Teaching and water-testing laboratories warm boiling tubes in water baths that drip and dry out.
We want to sell them a digital dry heater for the bench, which holds the tubes in one removable metal block.

1. Volume is 1,500 a year. Works cost should stay under 160 euros, with tooling spread over five years.
2. The well takes our existing blocks: 140 x 50 mm in plan, 63 mm high, about 1 kg, with an M4 hole in the top for lifting.
3. Supply a block for five rimmed tubes, 24 x 150 mm, wall 1.2 mm, rim 26.4 mm. Leave 5 mm between rims. A 15 mL sample lies wholly below the block's top.
4. Include a means of lifting the hot block with its tubes in place. It survives a 10 N sideways knock at the grip and parks on the heater.
5. It holds any setting from 35 to 110 °C, stays within 0.2 K at 37 °C, and warms from 25 to 100 °C within 25 minutes.
6. The case stays below 60 °C outside the well.
7. It meets IEC 61010-1 and 61010-2-010. A failed control must not let it overheat.
8. 50 mL spilled into the well runs out without reaching live parts. The case is wiped with 70% ethanol.
9. Limits are 220 wide, 280 deep and 120 mm high, without lead or tubes, and 3.5 kg with the block.
10. A hand may press with 100 N on the block or the mains plug.
11. It connects to 230 V, 50 Hz by a C13 lead. Our 5 mm probe has a 3.5 mm plug and needs a parking place. Our lid needs two M3 threads at the rear, 154 mm apart and 89 mm above the bench.
12. Buttons are at least 12 mm across, for gloves. The temperature reads from 2 m.
13. Service can change the heating element and sensor with hand tools, without scrapping other parts.
14. We assemble, test, mill and turn in house. Local suppliers cast, mould, extrude, stamp, print, plate, paint, cut and fold sheet, convert rubber and foam, and build circuit boards.

## Design

## What the block and the bench leave

The block takes 63 of the 120 mm height, so feet, floor, heat source and cover share 57. It takes 140 of the 220 mm width, which leaves 40 at each end for insulation and wiring.

Three cases size the structure: 100 N on the block, even at one end; 100 N on the plug; and 10 N at the lifting grip. Heat and spilled liquid decide most of the layout.

| Choice | Taken | Rejected, and why |
|---|---|---|
| Block direction | Across the case, 249 mm deep overall | Fore and aft adds 140 − 50 = 90 mm: 339 against 280 |
| Tube pattern | Two staggered rows | One row in 140 mm has 27 mm pitch, so 26.4 mm rims stand 0.6 apart |
| Heat source | Cartridge in a separate bed | A bonded heating mat is thinner, but its bed is scrapped with it |
| Mains board | Upright on the rear wall | Under the well it lies where spills drain |
| Case | Moulded shell on a sheet chassis | About 0.1 m² of 1 mm steel weighs some 0.4 kg more than the mouldings and uses up the 3.5 kg; its dish also needs a press tool |

## Getting heat into a loose block

The supplied block weighs 330 cm³ × 2.7 = 0.89 kg. It rests by its own weight on an aluminium bed, 140 x 50 x 16 mm and about 0.27 kg. Together they hold about 1,045 J/K. With 150 W, 75 K takes 1,045 × 75 / 150 = 520 s, about 9 minutes before losses. That leaves 16 minutes for losses and settling.

The cartridge is 10 x 130 mm and lies in a reamed bore. The bore runs on at 9.5 mm to the far end, so a seized heater can be driven out. A Pt1000 sensor and a thermal fuse sit in paste in bores of their own. The fuse opens at 192 °C if the triac fails shut.

Four plastic standoffs, 12 mm high, carry the bed. Stainless ones of the same 8 mm hexagon would pass 4 × 16 × 55×10⁻⁶ × 100 / 0.012 = 29 W into the floor at a difference of 100 K. Silicone sponge, 10 mm thick, covers most of the well's walls.

## A well that leaks on purpose

A closed tray would hold a spill against the heater. The liner is therefore two identical folded halves, open at the corners, above six 6 mm drains in the floor. Its lips reach more than 2 mm past the cover's opening and catch what runs off the dished top; at the open corners it falls through toward the drains.

The heater's and sensor's sheaths cross the wet gap inside silicone gaskets, and their leads begin beyond them. Mica keepers shut the sheaths in. Two screws release each keeper once the cover is off.

## Closing the seam between cover and front

The cover slides on from the rear. Its tongue enters a rebate in the fascia with 0.15 mm clearance, and a gutter on the tongue leads liquid to the sides. The front bracket sits on slots that give 1 mm of slide each way, so the fitter closes the seam against the real mouldings. The foot screws clamp the cover's four tabs under the floor.

The face leans back 25°. It carries 14.2 mm digits, a 41 mm dial, two 14.6 mm keys and a 20.6 mm power button. At a height of 1/200 of the distance, 2 m needs 10 mm digits.

## Lifting past the tubes

Tube rims stand 100 mm above the block. A rod with M4 ends screws into the block and carries a grip, 16 mm thick and 60 mm long, that starts 22 mm above the rims. The lifting hole lies off the centre of mass, so the grip must hold the loaded block level against 11 N × 10 mm = 0.11 N m: fingers 40 mm apart do it with about 3 N each. From a ball knob the block would hang about 4° out of plumb and could catch as it enters the well. The grip is no thicker because it clears the cover by only 0.3 mm as it is drawn out.

The steel rod passes at most 16 × 50×10⁻⁶ × 85 / 0.122 = 0.6 W from a block at 110 °C, which the aluminium grip's 34 cm² shed at under 20 K above the air around it. A bracket on the rear wall parks the rod and the probe.

## Where tooling money goes

Moulds go where shape earns them: cover, fascia, band, dial, key and power button. Sheet parts are laser cut and folded, which needs no press tools. The liner halves, gaskets and keepers each use one pattern at both ends.

| Pieces | Material | Process and what it asks |
|---|---|---|
| Chassis, front bracket | Stainless 304, 1.5 mm | Laser and brake; reliefs or steps beside folds |
| Liner, tool bracket | Stainless 304, 0.9 mm | Laser and brake; no U deeper than wide |
| Cover | PC V0 | Moulded; two side cores, draft inside. PC because the hot liner comes within about 2 mm |
| Fascia | PC-ABS V0 | Moulded square to its face; no side cores for bosses |
| Band, dial, keys | ABS | Moulded in colour |
| Power button | ABS V0 | Moulded; it sits on the mains switch |
| Block, bed | Aluminium 6061-T6 | Milled from bar; block anodised |
| Tool rod | Stainless 303 | Turned; run-out behind threads |
| Tool grip | Aluminium 6061-T6 | Turned from bar; anodised |
| Gaskets | Silicone, 1.5 mm | Laser cut; narrow webs |
| Keepers, insulation, window | Mica, silicone sponge, PC | Steel-rule die; one thickness |
| Two boards | FR4 | Etched and soldered |

Bought parts include the heater, sensor, fuse, standoffs, C14 inlet with fuses, probe jack, two-pole switch, encoder, display, feet and fasteners.

## Order of assembly

1. Fit the rear wall with bushes, tool bracket, inlet, jack and power board.
2. Build the hot unit on the bench: bed, gaskets, liner, standoffs, cartridges, keepers and insulation. Screw it to the floor.
3. Build the front unit: fascia, control board and dial, joined to the bracket and mains switch. Plug the switch, then set the unit down and screw it from below.
4. Slide on the cover, fit the feet and adjust the seam.
5. Test earth and insulation, add tool and block, then calibrate with the block in the well.

## Check against the brief

| Need | Verdict |
|---|---|
| 1 Cost | Not costed; shared patterns and laser-cut sheet serve it. Parts, labour and tooling over 7,500 heaters must be priced against 160 euros before release |
| 2 Existing blocks | Met: 1.2 mm play at each end, 1.0 at each side |
| 3 Tubes | Gap met by calculation: with rows 18 mm apart, rims would be 6.0 mm apart upright, but 4.2 when two tubes lean together in their bores. The rows are therefore 21 mm apart: √(27² + 21²) − 26.4 − 1.8 = 6.0 mm at worst, which leaves room for tubes slightly under size. It costs 1.5 mm of wall outside each bore and leaves 2.25. Sample met: 15 mL stands 46 mm high in tubes 50 mm deep |
| 4 Lifting | Rod not shown: at the grip's far end, 10 N × 182 mm / 3.97 mm shoulder radius = 458 N, or 65 MPa in the 3 mm neck, but a guessed 0.3 N m clamps with only about 300 / (0.2 × 4) = 375 N. The shoulder then tips and bends the neck: torque and bending must be worked out, and the shoulder widened if the neck yields. The block then leans on the well's thin walls, which is to be tested. Sideways, 10 N × 284 mm = 2.8 N m against about 32 N × 82 mm = 2.6 N m can tip the whole heater, so its feet must stand wider or the grip lower. It parks at the rear |
| 5 Temperature | Settings reach 130 °C; holding, stability and warm-up to be tested |
| 6 Case below 60 °C | To be tested, first at the opening's edge |
| 7 Safety | Fuse and bed earth provided; whether the fuse opens before the PC cover softens near the liner must be worked out; standards to be tested |
| 8 Spill and wiping | Drain path provided; both to be tested |
| 9 Size, mass | Met: 200 x 249 x 108 mm with the tool parked, within 220 x 280 x 120; 3.08 kg, within 3.5 |
| 10 Hand on block | To be tested: pressed at the middle of one end, the floor strip between the vents sees 90 N × 47 mm / 31 mm³ = 136 MPa, and 304 yields near 205; at a corner, one standoff takes more, which is still to be calculated |
| 10 Hand on plug | Met by calculation: 100 × 36 / 33.5 mm³ = 107 MPa against 205, counting only the inlet's half of the rear fold |
| 11 Connections | Met: C14 inlet, 3.5 mm jack, 5.5 mm probe holes, M3 bushes at 154 mm, 89 above the bench |
| 12 Controls | Buttons met: smallest 14.6 mm against 12. Digits 14.2 mm; reading at 2 m to be tested |
| 13 Service | Met in layout: two screws free each keeper. Heater and fuse share a plug, so the heater's contacts must be released from it; cable ties are cut and renewed |

These weak spots remain:

- The sensor reads the bed, which runs hotter than the block. Calibration corrects a steady reading, not the lag while warming.
- Only the block's weight presses it to the bed, so dirt between them slows heating.
- The lifting hole lies 10 mm off the block's centre of mass to clear the tubes. Held loosely, the loaded block hangs up to 4° out of plumb, so it must be kept level at the grip as it enters the well. If it catches there, hot samples can spill or the block can fall. This hazard stays open: the tool must be changed to carry its grip over the centre of mass.
- A spill ends up on the bench.
- The thermal fuse works once and must then be replaced.

design.py (build123d, millimetres) builds the pieces and their assembly, and ends with product, the parts list, where each made piece names the folder of its shop programs. Its other words: bodies: what moves as one, the first standing still; joins: how the copies of a body hold; joints: a tree, each at 0 in the pose drawn; after: joints that move first; holds_by: the pair that keeps a setting, or hand, or load; order: each copy with the way it comes from, and how far; show: about six seconds of the product at work; comes_out: pulls right out; yearly: how many are made in a year; spec: the ratings, loads, sizes and flows of such a product; turn: leaves its place by turning; harnesses: wires and cables with their ends, holds and runs, cut to length; fills: oil, gas, sand, potting or vacuum in a vessel, not drawn. Part 1 of 2:

FILE: design.py
"""Digital single-block dry heater, 230 V, 150 W."""
import math
from collections import namedtuple
from functools import cache

from build123d import *


# Case: the origin lies on the bench, under the middle of the well
HALF_W, BASE_Z, CREASE_Z, CROWN_Z, REAR_Y = 100, 6, 42, 108, 104
SHOULDER, SHOULDER_R, REAR_EDGE = (98.5, 98.5), 9, 0.7
WALL, WAIST, WAIST_Y, DRAFT = 2.4, 3.5, -40, 0.009  # the cover's wall thickens toward its waist, as draft for the side cores
OPENING, OPENING_R, OPENING_Z, DISH_SLOPE = (148, 57), 4, 100.8, 30
TAB_X, TAB_L, TAB_T = 77.5, 14, 2.5  # tabs under the floor
LIP_Z, HEM_X = 95.5, 88.4
FEET = [(x, y) for x in (-82, 82) for y in (-102, 90)]
FOOT_D, FOOT_WASHER = 17, (8.4, 1)

# Fascia: sizes lie in its leaning face, from the middle of the dial
LEAN = 25
FACE = Plane(Plane.XY.location * Location((0, -114.5, 47.5), (90 - LEAN, 0, 0)))
FASCIA_DEEP, FACE_T, FACE_R = 21, 3, 0.8
SEAM = FACE.offset(-FASCIA_DEEP)
LAP, LAP_WALL, LAP_PLAY, LAP_FOOT, LAP_EDGE, GUTTER = 6, 1.1, 0.15, 12, 0.4, 0.9  # the cover's tongue under the fascia's rim
SMILE_MID, SMILE_END, SMILE_R = -35, -20.5, 8  # the face's lower edge
CHIN_X, CHIN_Y = 90, -121.5
BAND_MID, BAND_END, BAND_RIM, BAND_T, BAND_SINK = 19.5, 4.5, 1.5, 1.4, 1.2
RING_D, DIAL_D, CUP_Z = 55, 41, -5
DIMPLE_D, DIMPLE_AT, DIMPLE_ANGLE = 11, 14, 26
KEYS, KEY_D = [(-40.5, 0), (40.5, 0)], 14.6
POWER, POWER_D = (-70.5, -3.3), 20.6
PLAY, BUTTON_PLAY = 0.3, 0.5
DIAL_SKIRT, DIAL_HUB, CLIP = -4, 9.4, (2.5, 0.5)
KEY_COLLAR, POWER_COLLAR, FLANGE_T, SLIT = -7.6, -5.2, 1.2, (1.2, 5)
LAMPS = [(-38, 52), (-38, 37.5)]
WINDOW_AT, WINDOW, WINDOW_R, WINDOW_T = (0, 45), (53, 21), 2, 1.5
PANE = (WINDOW[0] + 6, WINDOW[1] + 6)
FASCIA_SCREWS = [(x, y) for x in (-80, 80) for y in (16, 44)]
BOARD_SCREWS = [(x, y) for x in (-45.5, 45.5) for y in (-14.5, 45)]
BOSS_D, PILOT_D, CLEAR = 6.4, 2.4, {3: 3.4, 4: 4.5}

# Controls behind the fascia
BOARD_T, BOARD_HOLE, BOARD_R = 1.6, 3.2, 2
CONTROL, CONTROL_Y, CONTROL_Z = (100, 78), 19.5, -13.5
SHAFT_D, SHAFT_FLAT, SHAFT_H, LUG_PITCH = 6, 4.5, 15, 11.2
TACT_D, TACT_STEM, TACT_H, TACT_LEGS, KEY_TRAVEL = 6.8, 3.8, 7.3, (12.5, 5), 0.3
PLUNGER, PLUNGER_Z, POWER_OUT, SWITCH_L = 3.3, -1.5, 2, 24
KEY_SKIRT = KEY_COLLAR - BUTTON_PLAY - FLANGE_T  # it stops on the switch's body, 0.2 past the click
POWER_SKIRT = POWER_COLLAR - POWER_OUT - BUTTON_PLAY - FLANGE_T
SWITCH_SCREWS = [(POWER[0] + x, POWER[1]) for x in (-10, 10)]
SWITCH_TABS = [(x, y) for x in (-4.5, 4.5) for y in (4.5, -4.5)]
GRIP = 0.09  # interference of the slit hubs; flanges keep the buttons in, and a clip keeps the dial on

# Chassis
SHEET, SHEET_R, FLOOR_X = 1.52, 1.6, 87
FLOOR_Z = BASE_Z + TAB_T
FLOOR_TOP = FLOOR_Z + SHEET
PANEL_Y, PANEL_FOOT, PANEL_TOP = REAR_Y - WALL - 0.3, 12.5, 97.8
PANEL = Plane((0, PANEL_Y, 0), x_dir=(-1, 0, 0), z_dir=(0, 1, 0))  # the rear wall, seen from behind
FLOOR_FRONT, SIDE_Y, SIDE_TOP, RELIEF = -118, (-90, 80), 23, 1.6  # a flange stiffens either side of the floor
TIES, TIE_SLOT, TIE_BAR = [(-22, SIDE_TOP), (62, SIDE_TOP), (36, 35)], (6, 2.5), 4  # in the left flange, the last on an ear
UPRIGHT_Z, UPRIGHT_X, UPRIGHT_TOP, SILL = -16, 54, 50, -24  # the front bracket's leaning wall
UPRIGHT = FACE.offset(UPRIGHT_Z)
SOLE_X, SOLE_Y, SOLE_SCREWS, SOLE_PLAY = 76, -86, [(-45, -97), (45, -97)], 1  # slots in the floor let it slide home against the cover
VENT, VENT_PITCH, VENT_COUNT, VENT_Y = (16, 2), 7, 23, 52
DRAIN_D, DRAIN_PITCH = 6, (73, 56)  # under the well's open corners and its sides
CLINCH_HOLE, WASHER_T = 4.2, 0.5
STUD = (-36, 72)
RING_T, LOCK_T, EARTH_NUT_H = 0.8, {3: 0.8, 4: 0.9}, 3.2  # ring terminals and spring washers
EARTH_TIER = RING_T + LOCK_T[4] + EARTH_NUT_H
INLET, INLET_CUT, INLET_PITCH = (64, 46), (27.5, 32), 36
INLET_SCREWS = [(INLET[0] + s * INLET_PITCH / 2, INLET[1]) for s in (-1, 1)]
INLET_PINS = [(-7, 3), (7, 3), (0, 7)]  # IEC 60320 C14: live, neutral, earth
JACK, JACK_TAGS = (-80, 64), (3.6, -5.4)
BUSHES = [(-77, 89), (77, 89)]
SUPPLY, SUPPLY_AT, SUPPORT_H = (96, 48), (-29, 37), 12.7
SUPPORT_PITCH = (86, 37)  # the lower pair stands 4 higher, clear of the bend
BRACKET_AT, BRACKET, BRACKET_DEEP, BRACKET_R = (-15.5, 24.5), (44, 28), 18, 4
RIVET_PITCH, RIVET_HOLE = 23, 3.3
TOOL_HOLE, TOOL_HOLE_D, PROBE_HOLE, PROBE_HOLE_D = (-6.5, 11), 8.5, (7, 11), 5.5
THIN, THIN_R = 0.91, 1  # sheet of the liner and the bracket

BLOCK_L, BLOCK_W, BLOCK_H, BLOCK_EDGE = 140, 50, 63, 0.6
BORE_PITCH, BORE_ROW, BORE_D, BORE_DEEP = 27, 10.5, 24.5, 50  # rims stay 6 apart even when two tubes lean together
BORES = [(k * BORE_PITCH, -BORE_ROW if k % 2 else BORE_ROW) for k in range(-2, 3)]
LIFT_HOLE, LIFT_DEEP = (0, -10.5), 10
TUBE_D, TUBE_L, TUBE_WALL, TUBE_RIM = 24, 150, 1.2, 26.4
POINT = 118  # drills
BORE_TIP = BORE_DEEP + TUBE_D / 2 * (1 / math.sin(math.radians(POINT / 2)) - 1)

# Hot unit
PILLARS, PILLAR_FLATS, PILLAR_H = [(x, y) for x in (-40, 40) for y in (-17, 17)], 8, 12
LINER_Z = FLOOR_TOP + PILLAR_H
BED_Z, BED_H, BED_AXIS = LINER_Z + THIN, 16, 8.5
BLOCK_Z = BED_Z + BED_H
END_GAP, SIDE_GAP = 1.2, 1
WELL_L, WELL_W, WELL_H = BLOCK_L + 2 * END_GAP, BLOCK_W + 2 * SIDE_GAP, 63
FLARE, FLARE_ANGLE = 12, 25  # the lips reach 2 past the cover's opening, catch its drips and lead the block in
LINER_STEP, LINER_GAP, LINER_RELIEF = 50, 0.25, 4
END = Plane.YZ.offset(BLOCK_L / 2).location  # the bed's right end; the left one is the same, turned half round
Cartridge = namedtuple("Cartridge", "turn across d length bore")
HEATER = Cartridge(180, 0, 10, 130, 10)
FUSE = Cartridge(180, -11, 6, 22, 6.1)  # fuse and sensor lie free in thermal paste
SENSOR = FUSE._replace(turn=0, length=30)
STAND_OUT, SPARE, PUSH_OUT = 2, 0.5, 9.5  # lead ends lie beyond the gasket; the heater's bore runs on past a step, to drive it out
SLEEVE, LEAD_SLOT, WALL_PLAY = (1.4, 3.5), 3.5, 0.6  # each pair of leads starts in a sleeve: its radius and length
KEEPER_SCREWS = [(-19, BED_AXIS), (10, BED_AXIS)]
KEEPER_X, KEEPER_Z, KEEPER_T, KEEPER_TAP = (-24, 15), (1, 18), 2, 7.5
GASKET_TOP, GASKET_T, GASKET_GRIP = BED_H - 0.5, 1.5, 0.3  # 0.3 N m on the keeper's screws squeezes it by a fifth
BOND = (-22, 15)
BED_TAPS = [(PILLARS, 3, 8), ([BOND], 4, 9)]  # places, thread, depth
TAP_DRILL, TAP_ROOM = {3: 2.5, 4: 3.3}, 1.2
PAD_T, PAD_R, PAD_TOP = 10, 1, BED_Z + WELL_H - 1
SIDE_PAD = (WELL_L - 4 * THIN_R, WELL_H - 2)  # as wide as their walls, so that the corners drain
END_PAD = (WELL_W - 4 * THIN_R, WELL_H - 2 - KEEPER_Z[1])  # it roofs the keeper

# Lifting tool
ROD_D, ROD_L, ROD_RELIEF = 7.938, 135, (3, 1.3)  # 5/16 inch bar; it carries the grip 22 above the tubes, and its shoulders take a side push past the thread's neck
GRIP_THREAD, BLOCK_THREAD = 5.5, 7.5
TOOL_GRIP, GRIP_EDGE, GRIP_TAP = (16, 60), 1, 7  # long enough to hold the block level; any thicker, it would rub on the cover
GROOVE_W, GROOVE_DEEP, CHEEK_PITCH = 2, 0.7, BRACKET[0] - THIN  # a groove drops onto the bracket's cheek; the grip is lifted to draw the tool
GROOVE_AT, TOOL_TILT = 8, math.degrees(GROOVE_DEEP / CHEEK_PITCH)  # next to the grip, which so parks within the case's width

UP, DOWN = (Align.CENTER, Align.CENTER, Align.MIN), (Align.CENTER, Align.CENTER, Align.MAX)
CUT, COMMON = Mode.SUBTRACT, Mode.INTERSECT


def polar(length, angle):
    return Vector(length, 0).rotate(Axis.Z, angle)


def drill_tip(d):
    return d / 2 / math.tan(math.radians(POINT / 2))


def turned(*points):
    """A solid of revolution about z, from (radius, z) corners."""
    with BuildPart() as part:
        with BuildSketch(Plane.XZ):
            Polygon(*points, align=None)
        revolve(axis=Axis.Z)
    return part.part


def drilled(d, depth):
    """The room that a drill leaves below z = 0, at full diameter to depth."""
    return turned((0, 0), (0, -depth - drill_tip(d)), (d / 2, -depth), (d / 2, 0))


def tapped(d, depth):
    return turned((0, 0), (0, -depth), (d / 2, -depth), (d / 2, 0)) + drilled(TAP_DRILL[d], depth + TAP_ROOM)


def folded(points, t, r):
    """The section of a bent sheet whose middle runs through the points."""
    with BuildSketch() as strip:
        with BuildLine():
            FilletPolyline(*points, radius=r + t / 2)
        trace(line_width=t)
    return strip.sketch


@cache
def section(inset=0):
    """The case seen from the front: arched top, round shoulders, sides tucked in toward the bench."""
    x, z = SHOULDER
    with BuildSketch() as outline:
        with BuildLine():
            side = Line(SHOULDER, (HALF_W, CREASE_Z))
            blend = JernArc(side @ 1, (-0.03, -1), 30, -15)
            tuck = PolarLine(blend @ 1, 40, direction=blend % 1)
            mirror(about=Plane.YZ)
            Line(tuck @ 1, (-(tuck @ 1).X, (tuck @ 1).Y))
            ThreePointArc((-x, z), (0, CROWN_Z), (x, z))
        make_face()
        fillet(outline.vertices().group_by(Axis.Y)[-1], SHOULDER_R)
        if inset:
            offset(amount=-inset, kind=Kind.INTERSECTION)
    return outline.sketch


def hull(inset=0):
    return extrude(Plane.XZ.offset(-REAR_Y) * section(inset), 250, dir=(0, -1, 0), mode=Mode.PRIVATE)


def dish(drop=0):
    """The funnel round the well."""
    spread = 12 / math.tan(math.radians(DISH_SLOPE))
    with BuildPart() as funnel:
        for z, more in ((0, 0), (12, spread)):
            with BuildSketch(Plane.XY.offset(OPENING_Z - drop + z)):
                RectangleRounded(OPENING[0] + 2 * more, OPENING[1] + 2 * more, OPENING_R + more)
        loft(ruled=True)
    return funnel.part


def cover_room():
    with BuildPart() as room:
        for y in (FACE.origin.Y, WAIST_Y, REAR_Y + 1):
            with BuildSketch(Plane.XZ.offset(-y)):
                add(section(WAIST - DRAFT * abs(y - WAIST_Y)))
        loft(ruled=True)
        add(dish(WALL + 0.2), mode=CUT)
    return room.part


def lap(inset, reach, foot, fall=0):
    """The case's core just ahead of the seam. With a fall its top sinks toward the seam: a gutter that follows the arch down to either side."""
    with BuildPart() as stub:
        add(hull(inset))
        split(bisect_by=SEAM, keep=Keep.BOTTOM)
    way = Vector(0, -reach) + fall * SEAM.y_dir
    with BuildPart() as tongue:
        extrude(Pos(-fall * SEAM.y_dir) * stub.faces().filter_by(SEAM)[0], way.length, dir=way)
        split(bisect_by=Plane(SEAM.origin + foot * SEAM.y_dir, z_dir=SEAM.y_dir))
    return tongue.part


def make_cover():
    with BuildPart() as cover:
        add(hull())
        chamfer(cover.faces().sort_by(Axis.Y)[-1].edges(), REAR_EDGE)
        split(bisect_by=SEAM, keep=Keep.BOTTOM)
        add(lap(LAP_WALL + LAP_PLAY, LAP, LAP_FOOT, GUTTER))
        add(cover_room(), mode=CUT)
        fillet(cover.faces().filter_by(SEAM).sort_by(Axis(SEAM.origin, SEAM.z_dir))[-1].edges().sort_by(SortBy.LENGTH)[2:], LAP_EDGE)
        with BuildSketch(Plane.YZ):  # lip over the rear wall
            Polygon((REAR_Y, LIP_Z), (REAR_Y, CROWN_Z), (REAR_Y - WALL - 0.1, CROWN_Z), (REAR_Y - WALL + 0.1, LIP_Z), align=None)
        add(extrude(amount=TAB_X - 0.5, both=True, mode=Mode.PRIVATE) & hull(1.2))
        with Locations((0, 0, FLOOR_Z)):  # squares the inner foot of each wall
            Box(2 * HEM_X, 300, FLOOR_Z, align=DOWN, mode=CUT)
        with BuildSketch(Plane.XY.offset(BASE_Z)):
            with Locations(*[(math.copysign(TAB_X + 6, x), y) for x, y in FEET]):
                Rectangle(12, TAB_L)
            with Locations(*FEET):
                Circle(CLEAR[3] / 2, mode=CUT)
        extrude(amount=TAB_T)
        add(dish(), mode=CUT)
        with BuildSketch(Plane.XY.offset(OPENING_Z)):
            RectangleRounded(*OPENING, OPENING_R)
        extrude(amount=-5, mode=CUT)
        split(bisect_by=Plane.XY.offset(BASE_Z))
    return cover.part


def in_face(shape):
    return FACE.location.inverse() * shape


def smile():
    """The lower edge of the face, with its round corners."""
    x = HALF_W - 1
    with BuildSketch() as outline:
        with BuildLine():
            ThreePointArc((-x, SMILE_END), (0, SMILE_MID), (x, SMILE_END))
            Polyline((x, SMILE_END), (x + 12, 90), (-x - 12, 90), (-x, SMILE_END))
        make_face()
        fillet(outline.vertices().group_by(Axis.Y)[0], SMILE_R + 2 * BAND_RIM)
    return outline.sketch


def chin(inset=0):
    x, y = CHIN_X - inset, CHIN_Y + inset
    with BuildPart() as plinth:
        with BuildSketch(Plane.XY.offset(BASE_Z - inset)) as plan:
            Polygon((-x, y), (x, y), (x + 0.4, y + 30), (-x - 0.4, y + 30), align=None)
            fillet(plan.vertices().group_by(Axis.Y)[0], 1.5)
        extrude(amount=26)
    return in_face(plinth.part)


def fascia_room():
    x, y = 92.2, SMILE_END + 0.7
    with BuildPart() as room:
        with BuildSketch(Plane.XY.offset(-FASCIA_DEEP)):
            with BuildLine():
                ThreePointArc((-x, y), (0, SMILE_MID + WALL), (x, y))
                Polyline((x, y), (x + 10, y + 40), (x + 10, 90), (-x - 10, 90), (-x - 10, y + 40), (-x, y))
            make_face()
        extrude(amount=FASCIA_DEEP, taper=0.7)
        add(in_face(hull(WALL)), mode=COMMON)
        add(chin(WALL))
        add(in_face(lap(LAP_WALL, LAP + 0.5, LAP_FOOT - 1)))
        split(bisect_by=Plane.XY.offset(-FACE_T), keep=Keep.BOTTOM)
    return room.part


def band_outline(inset=0):
    x, low = HALF_W - BAND_RIM - inset, BAND_RIM + inset
    with BuildSketch() as outline:
        with BuildLine():
            ThreePointArc((-x, BAND_END - inset), (0, BAND_MID - inset), (x, BAND_END - inset))
            ThreePointArc((-x + 1, SMILE_END + low), (0, SMILE_MID + low), (x - 1, SMILE_END + low))
            for s in (-1, 1):
                Line((s * x, BAND_END - inset), (s * (x - 1), SMILE_END + low))
        make_face()
        fillet(outline.vertices().group_by(Axis.Y)[0], SMILE_R)
        Circle(RING_D / 2 + inset, mode=CUT)
    return outline.sketch


def make_fascia():
    ring, cup = RING_D / 2, DIAL_D / 2 + 0.8
    with BuildPart() as fascia:
        extrude(Pos(Z=-FASCIA_DEEP) * smile(), FASCIA_DEEP, dir=(0, 0, 1), taper=0.7)
        add(in_face(hull()), mode=COMMON)
        add(chin())
        split(bisect_by=Plane.XY.offset(-FASCIA_DEEP))
        split(bisect_by=Plane.XY, keep=Keep.BOTTOM)
        fillet(fascia.faces().sort_by(Axis.Z)[-1].edges(), FACE_R)
        add(fascia_room(), mode=CUT)
        extrude(band_outline(), BAND_SINK, dir=(0, 0, -1), mode=CUT)
        Hole(ring - 2)
        add(turned((6, CUP_Z), (6, CUP_Z - 2.2), (cup + 1.9, CUP_Z - 2.2), (cup + 2.1, -0.4), (ring - 2.1, -0.9), (ring - 2, -FACE_T),
                   (ring, -FACE_T), (ring, 0.4), (cup + 1, 2.2), (cup, 2.2), (cup - 0.2, CUP_Z)))  # ring and cup round the dial
        for places, d, z in ((KEYS, KEY_D, KEY_COLLAR), ([POWER], POWER_D, POWER_COLLAR)):  # collars that guide the buttons
            r = d / 2 + BUTTON_PLAY
            with Locations(*[(*p, z) for p in places]):
                Cone(r + 1.6, r + 1.7, -z - FACE_T, align=UP)
                Cone(r + 0.1, r, -z, align=UP, mode=CUT)
        for places, z in ((BOARD_SCREWS, CONTROL_Z), (FASCIA_SCREWS, UPRIGHT_Z)):
            with Locations(*[(*p, z) for p in places]):
                Cone(BOSS_D / 2 - 0.2, BOSS_D / 2, -z - FACE_T, align=UP)
                Cone(PILOT_D / 2 + 0.06, PILOT_D / 2 - 0.08, -z - FACE_T, align=UP, mode=CUT)
        with BuildSketch():
            with Locations(WINDOW_AT):
                RectangleRounded(*WINDOW, WINDOW_R)
            with Locations(*LAMPS):
                Circle(2.7)
        extrude(amount=-FACE_T, mode=CUT)
        with BuildSketch(Plane.XY.offset(-FACE_T)):
            with Locations(WINDOW_AT):
                RectangleRounded(PANE[0] + 2 * PLAY, PANE[1] + 2 * PLAY, WINDOW_R + PLAY)
        extrude(amount=WINDOW_T, mode=CUT)
    return fascia.part


def make_band():
    with BuildPart() as band:
        extrude(band_outline(PLAY), BAND_T, dir=(0, 0, 1))
        for places, d in ((KEYS, KEY_D), ([POWER], POWER_D)):
            with Locations(*[(*p, BAND_T) for p in places]):
                CounterSinkHole(d / 2 + BUTTON_PLAY + PLAY, d / 2 + 2, counter_sink_angle=125)
    return band.part


def make_window():
    with BuildPart() as window:
        with BuildSketch():
            RectangleRounded(*PANE, WINDOW_R)
        extrude(amount=WINDOW_T)
    return window.part


def cap(d, crown, rim, skirt, hub_d, hub_z, wall):
    """A domed cap with a skirt and a hub."""
    r, hub = d / 2, hub_d / 2
    with BuildPart() as part:
        with BuildSketch(Plane.XZ) as half:
            with BuildLine():
                TangentArc((0, crown), (r - 0.1, rim), tangent=(1, 0))
                Polyline((r - 0.1, rim), (r, skirt), (r - wall + 0.3, skirt), (r - wall + 0.15, rim - wall), (hub + 0.12, crown - wall - 0.3), (hub, hub_z), (0, hub_z), (0, crown))
            make_face()
            fillet(half.vertices().sort_by_distance((r, rim))[0], 0.6)
        revolve(axis=Axis.Z)
    return part.part


def slit(z):
    """Lets a hub spring"""
    with BuildPart() as blade:
        with BuildSketch(Plane.XY.offset(z)):
            Rectangle(DIAL_HUB + 1, SLIT[0])
        extrude(amount=SLIT[1], taper=1.5)
    return blade.part


def d_shaft(less=0):
    with BuildSketch() as shape:
        Circle((SHAFT_D - less) / 2)
        split(bisect_by=Plane.XZ.offset(SHAFT_D / 2 - SHAFT_FLAT + less / 2))
    return shape.sketch


def make_dial():
    with BuildPart() as dial:
        add(cap(DIAL_D, 4.4, 2.8, DIAL_SKIRT, DIAL_HUB, CUP_Z, 2.4))
        extrude(Pos(Z=CONTROL_Z + SHAFT_H) * d_shaft(GRIP), 7, dir=(0, 0, -1), mode=CUT)
        add(slit(CUP_Z), mode=CUT)
        with Locations(Pos(polar(DIMPLE_AT, DIMPLE_ANGLE)) * Rot(0, 0, DIMPLE_ANGLE) * Pos(Z=3.6) * Rot(0, 6, 0) * Pos(Z=10)):
            Sphere(math.hypot(10, DIMPLE_D / 2), rotation=(90, 0, 0), mode=CUT)
    return dial.part


def button(d, rim, skirt, stem, seat, deep):
    """A cap with a flange behind its collar, and a slit hub for the switch's square stem."""
    with BuildPart() as part:
        add(cap(d, 2.2, rim, skirt, stem + 3.6, seat - deep, 1.6))
        with BuildSketch(Plane.XY.offset(skirt)):
            Circle(d / 2 + 1.7)
            Circle(d / 2 - 0.5, mode=CUT)
        extrude(amount=FLANGE_T)
        with Locations((0, 0, seat - deep)):
            Box(stem - GRIP, stem - GRIP, deep, align=UP, mode=CUT)
        add(slit(seat - deep), mode=CUT)
        with Locations((0, 0, seat)):
            Cone(1.3, 1.2, 0.4 - seat, align=UP, mode=CUT)
    return part.part


def make_key():
    return button(KEY_D, 0.8, KEY_SKIRT, TACT_STEM, CONTROL_Z + TACT_H, 2.7)


def make_power_button():
    return button(POWER_D, 0.6, POWER_SKIRT, PLUNGER, PLUNGER_Z, 4.5)


SUPPORTS = [(SUPPLY_AT[0] + p.position.X, SUPPLY_AT[1] + p.position.Y) for p in GridLocations(*SUPPORT_PITCH, 2, 2)]
RIVETS = [(BRACKET_AT[0] + s * RIVET_PITCH / 2, BRACKET_AT[1]) for s in (-1, 1)]
# Where the middle of the front bracket's sole meets the middle of its wall
KNEE = Axis((0, 0, FLOOR_TOP + SHEET / 2), (0, -1, 0)).intersect(UPRIGHT.offset(-SHEET / 2))
KNEE_UP = 5
FRONT_FOOT = FACE.to_local_coords(Vector(KNEE)).Y + KNEE_UP
SIDE_MID, SIDE_L, SIDE_ROOT = sum(SIDE_Y) / 2, SIDE_Y[1] - SIDE_Y[0], FLOOR_X - SHEET - SHEET_R - 1


def floor_holes():
    with BuildSketch() as holes:
        for places, d in ((FEET, CLINCH_HOLE), (PILLARS, CLEAR[3]), ([STUD], 4), (GridLocations(*DRAIN_PITCH, 3, 2).locations, DRAIN_D)):
            with Locations(*places):
                Circle(d / 2)
        with Locations(*SOLE_SCREWS):
            SlotCenterToCenter(2 * SOLE_PLAY, CLEAR[3], rotation=90)
        with Locations((SIDE_ROOT + 5, SIDE_MID), (-SIDE_ROOT - 5, SIDE_MID)):  # room for the flanges, with their reliefs
            Rectangle(10, SIDE_L + 2 * RELIEF)
    return holes.sketch


def side_wall(side):
    ties = TIES if side < 0 else []
    with BuildSketch() as wall:
        for y, wide, top in ((SIDE_MID, SIDE_L, SIDE_TOP), *[(y, 14, top) for y, top in ties]):
            with Locations((y, PANEL_FOOT)):
                Rectangle(wide, top - PANEL_FOOT, align=(Align.CENTER, Align.MIN))
        fillet(wall.vertices().filter_by_position(Axis.Y, SIDE_TOP - 1, 100), 2)
        for y, top in ties:
            with Locations((y, top - TIE_BAR - TIE_SLOT[1] / 2)):
                SlotOverall(*TIE_SLOT, mode=CUT)
    return wall.sketch


def rear_wall():
    with BuildSketch() as wall:
        add(section(WAIST + 0.4))
        with Locations((0, PANEL_FOOT)):
            Rectangle(2 * HALF_W, PANEL_TOP - PANEL_FOOT, align=(Align.CENTER, Align.MIN), mode=COMMON)
        with Locations(INLET):
            RectangleRounded(*INLET_CUT, 2, mode=CUT)
        for places, d in ((INLET_SCREWS, CLEAR[3]), ([JACK], 6.2), (BUSHES, 5), (SUPPORTS, 5.4), (RIVETS, RIVET_HOLE)):
            with Locations(*places):
                Circle(d / 2, mode=CUT)
    return wall.sketch


def front_wall():
    with BuildSketch() as wall:
        with Locations((0, FRONT_FOOT)):
            Rectangle(2 * SOLE_X, UPRIGHT_TOP - FRONT_FOOT, align=(Align.CENTER, Align.MIN))
        with Locations((0, SILL)):
            Rectangle(2 * FLOOR_X, UPRIGHT_TOP - SILL, align=(Align.CENTER, Align.MIN))
            Rectangle(2 * UPRIGHT_X, 100, align=(Align.CENTER, Align.MIN), mode=CUT)
        fillet(wall.vertices().filter_by_position(Axis.Y, SILL - 1, 100), 3)
        with Locations(*FASCIA_SCREWS, *SWITCH_SCREWS):
            Circle(CLEAR[3] / 2, mode=CUT)
        with Locations(POWER):
            Circle(4.5, mode=CUT)
    return wall.sketch


def make_chassis():
    x, y, z = FLOOR_X - SHEET / 2, PANEL_Y - SHEET / 2, FLOOR_Z + SHEET / 2
    with BuildPart() as chassis:
        with BuildSketch(Plane.YZ):
            add(folded([(FLOOR_FRONT, z), (y, z), (y, PANEL_FOOT)], SHEET, SHEET_R))
        extrude(amount=FLOOR_X, both=True)
        with BuildSketch():
            add(floor_holes())
            with GridLocations(VENT_PITCH, 2 * VENT_Y, VENT_COUNT, 2):  # vents, whose bars also take the ties of the signal wires
                SlotOverall(*VENT, rotation=90)
        extrude(amount=PANEL_FOOT, mode=CUT)
        extrude(PANEL * rear_wall(), SHEET, dir=-PANEL.z_dir)
        for side in (-1, 1):
            with BuildSketch(Plane.XZ.offset(-SIDE_MID)):
                add(folded([(side * SIDE_ROOT, z), (side * x, z), (side * x, PANEL_FOOT)], SHEET, SHEET_R))
            extrude(amount=SIDE_L / 2, both=True)
            extrude(Plane.YZ.offset(side * x) * side_wall(side), SHEET / 2, both=True)
    return chassis.part


def make_front_bracket():
    """Carries the fascia and the mains switch, which are screwed to it on the bench"""
    knee = Vector(KNEE.Y, KNEE.Z)
    with BuildPart() as bracket:
        with BuildSketch(Plane.YZ):
            add(folded([knee + polar(KNEE_UP, 90 - LEAN), knee, (SOLE_Y, knee.Y)], SHEET, SHEET_R))
        extrude(amount=SOLE_X, both=True)
        with Locations(*SOLE_SCREWS):
            Hole(CLINCH_HOLE / 2)
        extrude(UPRIGHT * front_wall(), SHEET, dir=-UPRIGHT.z_dir)
    return bracket.part


def make_bracket():
    x = (BRACKET[0] - THIN) / 2
    with BuildPart() as bracket:
        with BuildSketch(Plane.XZ):
            add(folded([(-x, BRACKET_DEEP), (-x, THIN / 2), (x, THIN / 2), (x, BRACKET_DEEP)], THIN, THIN_R))
        extrude(amount=BRACKET[1] / 2, both=True)
        fillet(bracket.edges().filter_by(Axis.X).group_by(Axis.Z)[-1], BRACKET_R)
        with GridLocations(RIVET_PITCH, 0, 2, 1):
            Hole(RIVET_HOLE / 2)
        with BuildSketch(Plane.YZ):
            for at, d in ((TOOL_HOLE, TOOL_HOLE_D), (PROBE_HOLE, PROBE_HOLE_D)):
                with Locations(at):
                    Circle(d / 2)
        extrude(amount=BRACKET[0], both=True, mode=CUT)
    return bracket.part


def bed_end(cartridge):
    """Where a cartridge enters the bed; z points out of the bore."""
    return Rot(Z=cartridge.turn) * END * Pos(cartridge.across, BED_AXIS)


def bore_depth(cartridge):
    return cartridge.length - STAND_OUT + SPARE


def end_holes(more):
    """For two cartridges, so much larger than they are, and for the keeper's screws."""
    with BuildSketch() as holes:
        for cartridge in (HEATER, FUSE):
            with Locations((cartridge.across, BED_AXIS)):
                Circle((cartridge.d + more) / 2)
        with Locations(*KEEPER_SCREWS):
            Circle(CLEAR[3] / 2)
    return holes.sketch


def liner_cutouts():
    """Each half of the liner leaves half the floor to the other, and clears the screws under the bed."""
    x, y = LINER_STEP, WELL_W / 2 + 1
    with BuildSketch() as cuts:
        with Locations((-LINER_GAP, -LINER_GAP)):
            Polygon((-x, y), (-x, 0), (x, 0), (x, -y), (WELL_L, -y), (WELL_L, y), align=None)
        for places, d, _ in BED_TAPS:
            with Locations(*[(-a, -b) for a, b in places]):
                Circle(CLEAR[d] / 2)
    return cuts.sketch


def make_liner():
    """One of two like halves, with a long wall and an end wall."""
    with BuildPart() as liner:
        for plane, span, wide in ((Plane.XZ, WELL_L, WELL_W), (Plane.YZ, WELL_W, WELL_L)):
            top = Vector(-(span + THIN) / 2, WELL_H)
            with BuildSketch(plane):
                add(folded([(0, -THIN / 2), (top.X, -THIN / 2), top, top + polar(FLARE, 90 + FLARE_ANGLE)], THIN, THIN_R))
            extrude(amount=wide / 2 - 2 * THIN_R, both=True)
        extrude(liner_cutouts(), LINER_RELIEF, both=True, mode=CUT)
        extrude(Rot(Z=180) * END * end_holes(WALL_PLAY), 5, both=True, mode=CUT)
    return liner.part


def make_bed():
    with BuildPart() as bed:
        Box(BLOCK_L, BLOCK_W, BED_H, align=UP)
        chamfer(bed.edges().filter_by(Axis.Z), BLOCK_EDGE)
        for places, d, depth in BED_TAPS:
            with Locations(*[Location(p, (180, 0, 0)) for p in places]):
                add(tapped(d, depth), mode=CUT)
        with Locations(END, Rot(Z=180) * END), Locations(*KEEPER_SCREWS):
            add(tapped(3, KEEPER_TAP), mode=CUT)
        for cartridge in (FUSE, SENSOR):
            with Locations(bed_end(cartridge)):
                add(drilled(cartridge.bore, bore_depth(cartridge)), mode=CUT)
        with Locations(bed_end(HEATER)):
            CounterBoreHole(PUSH_OUT / 2, HEATER.bore / 2, bore_depth(HEATER))
    return bed.part


def end_plate(top):
    with BuildSketch() as plate:
        with Locations((KEEPER_X[0], KEEPER_Z[0])):
            RectangleRounded(KEEPER_X[1] - KEEPER_X[0], top - KEEPER_Z[0], PAD_R, align=Align.MIN)
    return plate.sketch


def make_gasket():
    """Lies between the bed and the liner's end wall and grips the sheaths, so that a spill in the well can't reach their lead ends"""
    with BuildPart() as gasket:
        with BuildSketch():
            add(end_plate(GASKET_TOP))
            add(end_holes(-GASKET_GRIP), mode=CUT)
        extrude(amount=GASKET_T)
    return gasket.part


def make_keeper():
    """Drops over the leads, guards them from the liner's edge, and shuts the cartridges in without loading them"""
    with BuildPart() as keeper:
        with BuildSketch():
            add(end_plate(KEEPER_Z[1]))
            with Locations((HEATER.across, 0), (FUSE.across, 0)):
                RectangleRounded(LEAD_SLOT, 2 * BED_AXIS + LEAD_SLOT, PAD_R, mode=CUT)
            with Locations(*KEEPER_SCREWS):
                Circle(CLEAR[3] / 2, mode=CUT)
        extrude(amount=KEEPER_T)
    return keeper.part


def make_block():
    with BuildPart() as block:
        Box(BLOCK_L, BLOCK_W, BLOCK_H, align=UP)
        chamfer(block.edges().filter_by(Axis.Z), BLOCK_EDGE)
        chamfer(block.edges().group_by(Axis.Z)[0] + block.edges().group_by(Axis.Z)[-1], BLOCK_EDGE)
        with Locations(*[(*p, BLOCK_H) for p in BORES]):
            add(drilled(BORE_D, BORE_TIP - drill_tip(BORE_D)), mode=CUT)
            CounterSinkHole(BORE_D / 2, BORE_D / 2 + BLOCK_EDGE, 1, 90)
        with Locations((*LIFT_HOLE, BLOCK_H)):
            add(tapped(4, LIFT_DEEP), mode=CUT)
            CounterSinkHole(2, 2 + BLOCK_EDGE, 1, 90)
    return block.part


def make_pad(size):
    with BuildPart() as pad:
        with BuildSketch():
            RectangleRounded(*size, PAD_R)
        extrude(amount=PAD_T)
    return pad.part


def make_side_pad():
    return make_pad(SIDE_PAD)


def make_end_pad():
    return make_pad(END_PAD)


def make_tool_rod():
    """Lifting tool, M4 at both ends"""
    neck, wide = ROD_RELIEF[0] / 2, ROD_RELIEF[1]
    r, a, b = ROD_D / 2, GROOVE_AT - GROOVE_W / 2, GROOVE_AT + GROOVE_W / 2
    near, far = ([(0, 0), (1.5, 0), (2, 0.5), (2, z - wide), (neck, z - wide), (neck, z), (r, z)] for z in (GRIP_THREAD, BLOCK_THREAD))
    return turned(*near, (r, a), (r - GROOVE_DEEP, a), (r - GROOVE_DEEP, b), (r, b), *[(x, ROD_L - z) for x, z in far[::-1]])


def make_tool_grip():
    """Its face at z = 0 seats on the rod's shoulder."""
    r, length, edge = TOOL_GRIP[0] / 2, TOOL_GRIP[1], GRIP_EDGE
    return turned((0, 0), (0, -length), (r - edge, -length), (r, edge - length), (r, -edge), (r - edge, 0)) - tapped(4, GRIP_TAP)


def make_tube():
    r, bead = TUBE_D / 2, 1
    with BuildPart() as tube:
        with BuildSketch(Plane.XZ):
            with Locations((0, r)):
                for radius, mode in ((r, Mode.ADD), (r - TUBE_WALL, CUT)):
                    Circle(radius, mode=mode)
                    Rectangle(2 * radius, TUBE_L - r - bead, align=(Align.CENTER, Align.MIN), mode=mode)
            split(bisect_by=Plane.YZ)
            with Locations((TUBE_RIM / 2 - 1.2, TUBE_L - bead)):
                SlotOverall(2.4, 2 * bead)
        revolve(axis=Axis.Z)
    return tube.part


def make_board(size, middle, holes):
    with BuildPart() as board:
        with BuildSketch():
            with Locations(middle):
                RectangleRounded(*size, BOARD_R)
            with Locations(*holes):
                Circle(BOARD_HOLE / 2, mode=CUT)
        extrude(amount=BOARD_T)
    return board.part


def make_control_board():
    with BuildPart() as board:
        add(make_board(CONTROL, (0, CONTROL_Y), BOARD_SCREWS))
        with BuildSketch():
            with GridLocations(0, LUG_PITCH, 1, 2):  # for the encoder's lugs
                SlotOverall(2.5, 2)
            with Locations(*KEYS), GridLocations(*TACT_LEGS, 2, 2):
                Circle(0.65)
        extrude(amount=BOARD_T, mode=CUT)
    return board.part


def make_power_board():
    return make_board(SUPPLY, (0, 0), GridLocations(*SUPPORT_PITCH, 2, 2).locations)


# Bought parts

def make_screw(d, length, head_d, head_h, tip=None):
    """Cross-recessed pan head; with a tip, a tapping screw."""
    tip = tip or 0.12 * d
    with BuildPart() as screw:
        add(turned((0, -length), (0.4 * d if tip < 1 else 0.3, -length), (d / 2, tip - length), (d / 2, 0), (head_d / 2, 0), (head_d / 2, head_h), (0, head_h)))
        fillet(screw.edges().group_by(Axis.Z)[-1], head_h / 2)
        add(Pos(Z=head_h) * cross(d), mode=CUT)
    return screw.part


def cross(d):
    with BuildPart() as recess:
        with BuildSketch():
            Rectangle(d, d / 4)
            Rectangle(d / 4, d)
        extrude(amount=-0.4 * d)
    return recess.part


def make_inlet_screw():
    return turned((0, -10), (1.5, -10), (1.5, -1.25), (2.75, 0), (0, 0)) - cross(3)


def make_washer(bore, d, high):
    return turned((bore / 2, 0), (d / 2, 0), (d / 2, high), (bore / 2, high))


def make_nut(d, flats, high):
    with BuildPart() as nut:
        with BuildSketch():
            RegularPolygon(flats / 2, 6, major_radius=False, rotation=30)
            Circle(d / 2, mode=CUT)
        extrude(amount=high)
    return nut.part


def make_lock_nut():
    return make_nut(3, 5.5, 2.4) + turned((1.5, 2.4), (2.6, 2.4), (2.6, 3.5), (2.2, 4), (1.5, 4))


def split_ring(bore, wall, high, gap):
    with BuildPart() as ring:
        with BuildSketch():
            Circle(bore / 2 + wall)
            Circle(bore / 2, mode=CUT)
            Rectangle(bore, gap, align=(Align.MIN, Align.CENTER), mode=CUT)
        extrude(amount=high)
    return ring.part


def make_lock_washer(d, wide):
    return split_ring(d + 0.1, wide, LOCK_T[d], 0.3)


def make_dial_clip():
    """Sprung open by 0.6 as it goes on the hub."""
    return split_ring(DIAL_HUB, CLIP[1], CLIP[0], 2.5)


def make_clinch_nut():
    return turned((1.5, -0.9), (2.1, -0.9), (2.1, 0), (3.15, 0), (3.15, 1.5), (1.5, 1.5))


def make_stud():
    return turned((0, 0), (2, 0), (2, 14.5), (1.55, 15), (0, 15))


def make_bush():
    """A rivet nut as set: its neck has folded to a collar behind the sheet."""
    return turned((1.5, -6.4), (2.45, -6.4), (2.45, -SHEET - 1.2), (3.4, -SHEET - 0.9), (3.4, -SHEET), (2.5, -SHEET), (2.5, 0),
                  (4, 0), (4, 0.5), (3.6, 0.8), (2.3, 0.8), (1.85, 0.3), (1.85, -2.7), (1.5, -2.7))


def make_rivet():
    grip = SHEET + THIN
    return turned((1, -grip - 3.2), (1.7, -grip - 3.2), (2.3, -grip - 1.2), (1.6, -grip), (1.6, 0), (3.35, 0), (3.35, 0.45), (2.2, 1.05), (1, 1.3))


def make_foot():
    """Its steel washer lies in its top face, so that the screw clamps no rubber."""
    r, t = FOOT_WASHER[0] / 2, FOOT_WASHER[1]
    with BuildPart() as foot:
        add(turned((3.4, -BASE_Z), (FOOT_D / 2 - 1, -BASE_Z), (FOOT_D / 2, 0), (r, 0), (r, -t), (3.4, -t)))
        fillet(foot.edges().group_by(Axis.Z)[0].sort_by(SortBy.RADIUS)[-1], 1.5)
    return foot.part


def make_pillar():
    with BuildPart() as pillar:
        add(make_nut(3, PILLAR_FLATS, PILLAR_H))
        with Locations((0, 0, 6)):
            Cylinder(1.5, PILLAR_H, align=UP)
    return pillar.part


def make_support():
    seat = SHEET + SUPPORT_H
    barb = seat + BOARD_T
    with BuildPart() as support:
        add(turned((0, -1), (4.2, -1), (4.75, 0), (2.6, 0), (2.6, SHEET), (3.1, SHEET), (2.6, 5), (2.6, seat), (1.5, seat), (1.5, barb), (2, barb), (1.2, barb + 3.5), (0, barb + 3.5)))
        with Locations((0, 0, 4), (0, 0, barb + 0.5)):  # slits that let the barbs spring
            Box(1.2, 8, 7.5, mode=CUT)
    return support.part


def make_cartridge(cartridge):
    return Pos(Z=STAND_OUT) * (Cylinder(cartridge.d / 2, cartridge.length, align=DOWN) + Cylinder(*SLEEVE, align=UP))


def make_heater():
    """Ground 0.02 to 0.06 under size, for a bore reamed H7, and ordered to length within 0.5."""
    r, length = HEATER.d / 2, HEATER.length
    return turned((0, 0), (r - 0.2, 0), (r, 0.2), (r, length), (r - 0.5, length), (r - 0.5, length - 3), (0, length - 3))


def make_heater_plug():
    """The potting, from which the heater's own leads go on in the harness."""
    return Pos(Z=HEATER.length) * (Cylinder(HEATER.d / 2 - 0.5, 3, align=DOWN) + Cylinder(*SLEEVE, align=UP))


def make_inlet():
    """IEC 60320 C14."""
    with BuildPart() as inlet:
        with BuildSketch() as flange:
            Polygon((-15, -17.5), (15, -17.5), (23, 0), (15, 17.5), (-15, 17.5), (-23, 0), align=None)
            fillet(flange.vertices(), 2.5)
        extrude(amount=3)
        with BuildSketch(Plane.XY.offset(4.5)):
            RectangleRounded(INLET_CUT[0] - 0.4, INLET_CUT[1] - 0.4, 2.3)
        extrude(amount=-28.5)
        with BuildSketch(Plane.XY.offset(4.5)):
            Polygon((-12.3, -3.3), (12.3, -3.3), (12.3, 8.3), (7.3, 13.3), (-7.3, 13.3), (-12.3, 8.3), align=None)
        extrude(amount=-16.5, mode=CUT)
        with BuildSketch(Plane.XY.offset(4.5)):  # seam and notch of the drawer
            with Locations((0, -10)):
                Rectangle(24.6, 10)
                Rectangle(23.6, 9, mode=CUT)
            with Locations((0, -5.5)):
                Rectangle(8, 2)
        extrude(amount=-1.5, mode=CUT)
        for p, length in zip(INLET_PINS, (12, 12, 15)):  # earth makes first
            with Locations((*p, -12)):
                Box(2, 4, length, align=UP)
                Box(0.8, 4.8, 20, align=DOWN)
        with Locations((-INLET_PITCH / 2, 0, 3), (INLET_PITCH / 2, 0, 3)):
            CounterSinkHole(1.6, 2.75, counter_sink_angle=90)
    return inlet.part


def make_jack():
    """For a 3.5 mm plug."""
    with BuildPart() as jack:
        with Locations((0, -0.75)):
            Box(9, 10.5, 10, align=DOWN)
        Cylinder(3, 4.5, align=UP)
        Cylinder(1.8, 19, mode=CUT)
        with Locations(*[(0, y, -10) for y in JACK_TAGS]):
            Box(1.2, 0.3, 3.5, align=DOWN)
    return jack.part


def make_jack_nut():
    with BuildPart() as nut:
        with BuildSketch():
            Circle(4.2)
            Circle(3, mode=CUT)
            with PolarLocations(4.2, 24):
                Rectangle(0.5, 0.5, rotation=45, mode=CUT)
        extrude(amount=2)
    return nut.part


def make_switch():
    with BuildPart() as switch:
        Box(28, 13, 2, align=DOWN)
        Box(13, 15, SWITCH_L, align=DOWN)
        Cylinder(4, 5, align=UP)
        Box(PLUNGER + 0.2, PLUNGER + 0.2, 16, mode=CUT)
        with Locations(*[(x - POWER[0], 0) for x, _ in SWITCH_SCREWS]):
            Hole(1.5)
        with Locations(*[(*p, -SWITCH_L) for p in SWITCH_TABS]):
            Box(0.8, 4.8, 7, align=DOWN)
    return switch.part


def make_plunger():
    return Box(PLUNGER, PLUNGER, 22, align=DOWN)


def make_encoder():
    with BuildPart() as body:
        Box(12, 12, 5.5, align=UP)
        Cylinder(3.5, 7.5, align=UP)
        with Locations((0, 0, 2)):
            Cylinder(SHAFT_D / 2 + 0.05, 6, align=UP, mode=CUT)
    return body.part


def make_encoder_shaft():
    with BuildPart() as shaft:
        with Locations((0, 0, 2)):
            Cylinder(SHAFT_D / 2, SHAFT_H - 9, align=UP)
        extrude(Pos(Z=SHAFT_H) * d_shaft(), 7, dir=(0, 0, -1))
    return shaft.part


def make_tact():
    x, y = (v / 2 for v in TACT_LEGS)
    leg = [(5.7, 1), (5.7, 1.3), (x + 0.15, 1.3), (x + 0.15, 0), (x + 0.25, -1), (x + 0.15, -2), (x + 0.1, -3.5), (x - 0.1, -3.5), (x - 0.15, -2), (x - 0.05, -1), (x - 0.15, 0), (x - 0.15, 1)]
    with BuildPart() as body:
        Box(12, 12, 3.1, align=UP)
        Box(11.7, 11.7, 3.5, align=UP)
        with GridLocations(9.12, 9.12, 2, 2):
            Cylinder(0.84, 3.7, align=UP)
        with Locations((0, 0, 3.5)):
            Cylinder(TACT_D / 2 + 0.1, 2.6, mode=CUT)
        with BuildSketch(Plane.XZ.offset(-y), Plane.XZ.offset(y)):
            Polygon(*leg, align=None)
            mirror(about=Plane.YZ)
        extrude(amount=0.5, both=True)
    return body.part


def make_tact_button():
    with BuildPart() as plunger:
        add(turned((0, 2.7), (TACT_D / 2, 2.7), (TACT_D / 2, 4.15), (TACT_D / 2 - 0.15, 4.3), (0, 4.3)))
        with Locations((0, 0, TACT_H)):
            Box(TACT_STEM, TACT_STEM, 3, align=DOWN)
    return plunger.part


def make_lamp():
    """A 5 mm LED on its spacer."""
    with BuildPart() as lamp:
        add(turned((0, 0), (2.4, 0), (2.4, 5.5), (2.9, 5.5), (2.9, 6.5), (2.5, 6.5), (2.5, 14.1), (0, 14.1)))
        fillet(lamp.edges().group_by(Axis.Z)[-1], 2.4)
    return lamp.part


def make_digits():
    bars = {"a": (0, 6.5, 0), "b": (3.6, 3.25, 90), "c": (3.6, -3.25, 90), "d": (0, -6.5, 0), "e": (-3.6, -3.25, 90), "f": (-3.6, 3.25, 90), "g": (0, 0, 0)}
    with BuildPart() as digits:
        Box(48, 17, 6, align=UP)
        with BuildSketch():
            for middle, lit in ((-6.35, "afgcd"), (6.35, "afgcde"), (19.05, "abcdef")):
                for x, y, turn in map(bars.get, lit):
                    with Locations((middle + x, y)):
                        Rectangle(5.4, 1.2, rotation=turn)
            with Locations((12.4, -6.5)):
                Circle(0.8)
        extrude(amount=8)
    return digits.part


def make_display():
    return Box(50.3, 19, 8, align=UP) - make_digits()


def on(plane, point, z=0, flip=False):
    """A place on a plane; flipped, it faces the other way."""
    return plane.location * Location((*point, z), (0, 180 * flip, 0))


def spot(plane, point, z=0):
    return tuple(on(plane, point, z).position)

BENCH, BED = Plane.XY, Pos(Z=BED_Z)
ELEMENT = BED * bed_end(HEATER) * Pos(Z=STAND_OUT - HEATER.length)
ENDS = [BED * Rot(Z=a) * END for a in (180, 0)]
SWITCH = Plane(on(UPRIGHT, POWER, -SHEET))
TOOL_REST = on(PANEL, BRACKET_AT) * Pos(CHEEK_PITCH / 2, TOOL_HOLE[0] - TOOL_HOLE_D / 2, TOOL_HOLE[1])  # in the far cheek
TOOL = TOOL_REST * Rot(Z=TOOL_TILT) * Location((-CHEEK_PITCH - GROOVE_AT, ROD_D / 2, 0), (0, 90, 0))
TUBE_Z = BLOCK_Z + BLOCK_H - BORE_DEEP

if __name__ == "__main__":
    key, tact, tact_button, lamp, tube = make_key(), make_tact(), make_tact_button(), make_lamp(), make_tube()
    foot, foot_washer, pillar, support, washer = make_foot(), make_washer(3.3, *FOOT_WASHER), make_pillar(), make_support(), make_washer(3.2, 7, WASHER_T)
    m3x6, m3x8, m3x10, tapping = *[make_screw(3, length, 5.6, 2.4) for length in (6, 8, 10)], make_screw(2.9, 9.5, 5.5, 2.4, 2.3)
    liner, side_pad, end_pad, lock3, lock4 = make_liner(), make_side_pad(), make_end_pad(), make_lock_washer(3, 1.55), make_lock_washer(4, 1.75)
    assembly = Compound(children=[
        Location() * make_chassis(),  # Chassis
        Location() * make_front_bracket(),  # Front bracket
        *[on(BENCH, p, FLOOR_TOP + SHEET) * make_clinch_nut() for p in SOLE_SCREWS],  # Bracket nut
        *[on(BENCH, p, FLOOR_Z, True) * washer for p in SOLE_SCREWS],  # Bracket washer
        *[on(BENCH, p, FLOOR_Z - WASHER_T, True) * lock3 for p in SOLE_SCREWS],  # Bracket lock washer
        *[on(BENCH, p, FLOOR_Z - WASHER_T - LOCK_T[3], True) * m3x8 for p in SOLE_SCREWS],  # Bracket screw
        Location() * make_cover(),  # Cover
        FACE.location * make_fascia(),  # Fascia
        on(FACE, (0, 0), -BAND_SINK) * make_band(),  # Band
        on(FACE, WINDOW_AT, -FACE_T) * make_window(),  # Window
        FACE.location * make_dial(),  # Dial
        on(FACE, (0, 0), CUP_Z) * make_dial_clip(),  # Dial clip
        *[on(FACE, p) * key for p in KEYS],  # Key
        on(FACE, POWER) * make_power_button(),  # Power button
        on(FACE, (0, 0), CONTROL_Z - BOARD_T) * make_control_board(),  # Control board
        on(FACE, WINDOW_AT, CONTROL_Z) * make_display(),  # Display
        on(FACE, WINDOW_AT, CONTROL_Z) * make_digits(),  # Display LED digits
        on(FACE, LAMPS[0], CONTROL_Z) * lamp,  # Heating LED
        on(FACE, LAMPS[1], CONTROL_Z) * lamp,  # Alarm LED
        on(FACE, (0, 0), CONTROL_Z) * make_encoder(),  # Encoder
        on(FACE, (0, 0), CONTROL_Z) * make_encoder_shaft(),  # Encoder shaft
        *[on(FACE, p, CONTROL_Z) * tact for p in KEYS],  # Key switch
        *[on(FACE, p, CONTROL_Z) * tact_button for p in KEYS],  # Key switch button
        *[on(FACE, p, CONTROL_Z - BOARD_T, True) * tapping for p in BOARD_SCREWS],  # Board screw
        *[on(UPRIGHT, p, -SHEET, True) * tapping for p in FASCIA_SCREWS],  # Fascia screw
        SWITCH.location * make_switch(),  # Mains switch
        on(FACE, POWER, PLUNGER_Z) * make_plunger(),  # Mains switch plunger
        *[on(UPRIGHT, p) * lock3 for p in SWITCH_SCREWS],  # Switch lock washer
        *[on(UPRIGHT, p, LOCK_T[3]) * m3x6 for p in SWITCH_SCREWS],  # Switch screw
        BED * make_bed(),  # Bed
        *[BED * Rot(Z=a) * liner for a in (0, 180)],  # Liner
        ELEMENT * make_heater(),  # Heater
        ELEMENT * make_heater_plug(),  # Heater plug
        BED * bed_end(FUSE) * make_cartridge(FUSE),  # Thermal fuse
        BED * bed_end(SENSOR) * make_cartridge(SENSOR),  # Sensor
        *[end * Pos(Z=(END_GAP - GASKET_T) / 2) * make_gasket() for end in ENDS],  # Gasket
        *[end * Pos(Z=END_GAP + THIN) * make_keeper() for end in ENDS],  # Keeper
        *[end * Pos(*p, END_GAP + THIN + KEEPER_T) * washer for end in ENDS for p in KEEPER_SCREWS],  # Keeper washer
        *[end * Pos(*p, END_GAP + THIN + KEEPER_T + WASHER_T) * m3x10 for end in ENDS for p in KEEPER_SCREWS],  # Keeper screw
        on(BENCH, BOND, LINER_Z - RING_T, True) * lock4,  # Bed lock washer
        on(BENCH, BOND, LINER_Z - RING_T - LOCK_T[4], True) * make_screw(4, 8, 8, 3.1),  # Bed earth screw
        *[on(BENCH, p, FLOOR_TOP) * pillar for p in PILLARS],  # Pillar
        *[on(BENCH, p, FLOOR_Z, True) * lock3 for p in PILLARS],  # Pillar lock washer
        *[on(BENCH, p, FLOOR_Z - LOCK_T[3], True) * m3x6 for p in PILLARS],  # Pillar screw
        *[Rot(Z=a) * on(Plane.XZ, (0, PAD_TOP - SIDE_PAD[1] / 2), WELL_W / 2 + THIN) * side_pad for a in (0, 180)],  # Side insulation
        *[Rot(Z=a) * on(Plane.YZ, (0, PAD_TOP - END_PAD[1] / 2), WELL_L / 2 + THIN) * end_pad for a in (180, 0)],  # End insulation
        on(PANEL, SUPPLY_AT, -SHEET - SUPPORT_H, True) * make_power_board(),  # Power board
        *[on(PANEL, p, 0, True) * support for p in SUPPORTS],  # Board support
        on(PANEL, INLET) * make_inlet(),  # Mains inlet
        *[on(PANEL, p, 3) * make_inlet_screw() for p in INLET_SCREWS],  # Inlet screw
        *[on(PANEL, p, -SHEET, True) * make_lock_nut() for p in INLET_SCREWS],  # Inlet nut
        on(PANEL, JACK, -SHEET) * make_jack(),  # Probe jack
        on(PANEL, JACK) * make_jack_nut(),  # Jack nut
        *[on(PANEL, p) * make_bush() for p in BUSHES],  # Lid bush
        on(PANEL, BRACKET_AT) * make_bracket(),  # Tool bracket
        *[on(PANEL, p, THIN) * make_rivet() for p in RIVETS],  # Rivet
        on(BENCH, STUD, FLOOR_Z) * make_stud(),  # Earth stud
        *[on(BENCH, STUD, FLOOR_TOP + z + RING_T) * lock4 for z in (0, EARTH_TIER)],  # Earth lock washer
        *[on(BENCH, STUD, FLOOR_TOP + z + RING_T + LOCK_T[4]) * make_nut(4, 7, EARTH_NUT_H) for z in (0, EARTH_TIER)],  # Earth nut
        *[on(BENCH, p, FLOOR_TOP) * make_clinch_nut() for p in FEET],  # Clinch nut
        *[on(BENCH, p, BASE_Z) * foot for p in FEET],  # Foot
        *[on(BENCH, p, BASE_Z, True) * foot_washer for p in FEET],  # Foot washer
        *[on(BENCH, p, BASE_Z - FOOT_WASHER[1], True) * lock3 for p in FEET],  # Foot lock washer
        *[on(BENCH, p, BASE_Z - FOOT_WASHER[1] - LOCK_T[3], True) * m3x8 for p in FEET],  # Foot screw
        Pos(Z=BLOCK_Z) * make_block(),  # Block
        *[on(BENCH, p, TUBE_Z) * tube for p in BORES],  # Test tube
        TOOL * make_tool_rod(),  # Tool rod
        TOOL * Pos(Z=GRIP_THREAD) * make_tool_grip(),  # Tool grip
    ])


def copies(name, count):
    return [f"{name}-{k}" for k in range(1, count + 1)]


def made(folder, material, finish, **more):
    return {"folder": folder, "material": material, "finish": finish, **more}


def bought(name, material, finish, grams, *threads, **more):
    listed = [{"male": male, "d": d, "pitch": pitch, "from": [0, 0, a], "to": [0, 0, b]} for male, d, pitch, a, b in threads]
    return {"bought": name, "material": material, "finish": finish, "grams": grams, "threads": listed, **more}


def put(names, way=None, travel=20):
    return {"put": [names] if isinstance(names, str) else names, **({"from": list(way), "travel": travel} if way else {})}


def slide(name, at, axis, ends, on="frame", **more):
    return {"name": name, "type": "slide", "on": on, "moves": name, "at": at, "axis": list(axis), "range": ends, **more}


def tabs(copy, by, out, **pins):
    """Wire ends on a bought unit, each at its own place."""
    middle = sum(map(Vector, pins.values()), Vector()) / len(pins)
    return {"on": copy, "by": by, "at": list(middle), "out": list(out), "pins": pins}


def leads(copy, cartridge):
    mouth = Plane(BED * bed_end(cartridge)).offset(STAND_OUT + SLEEVE[1])
    return {"on": copy, "by": "lead", "at": list(mouth.origin), "out": list(mouth.z_dir), "row": [0, 0, 1], "pitch": 1.4}


def ring(copy, at, out, row):
    return {"on": copy, "by": "ring M4", "at": at, "out": list(out), "row": list(row)}
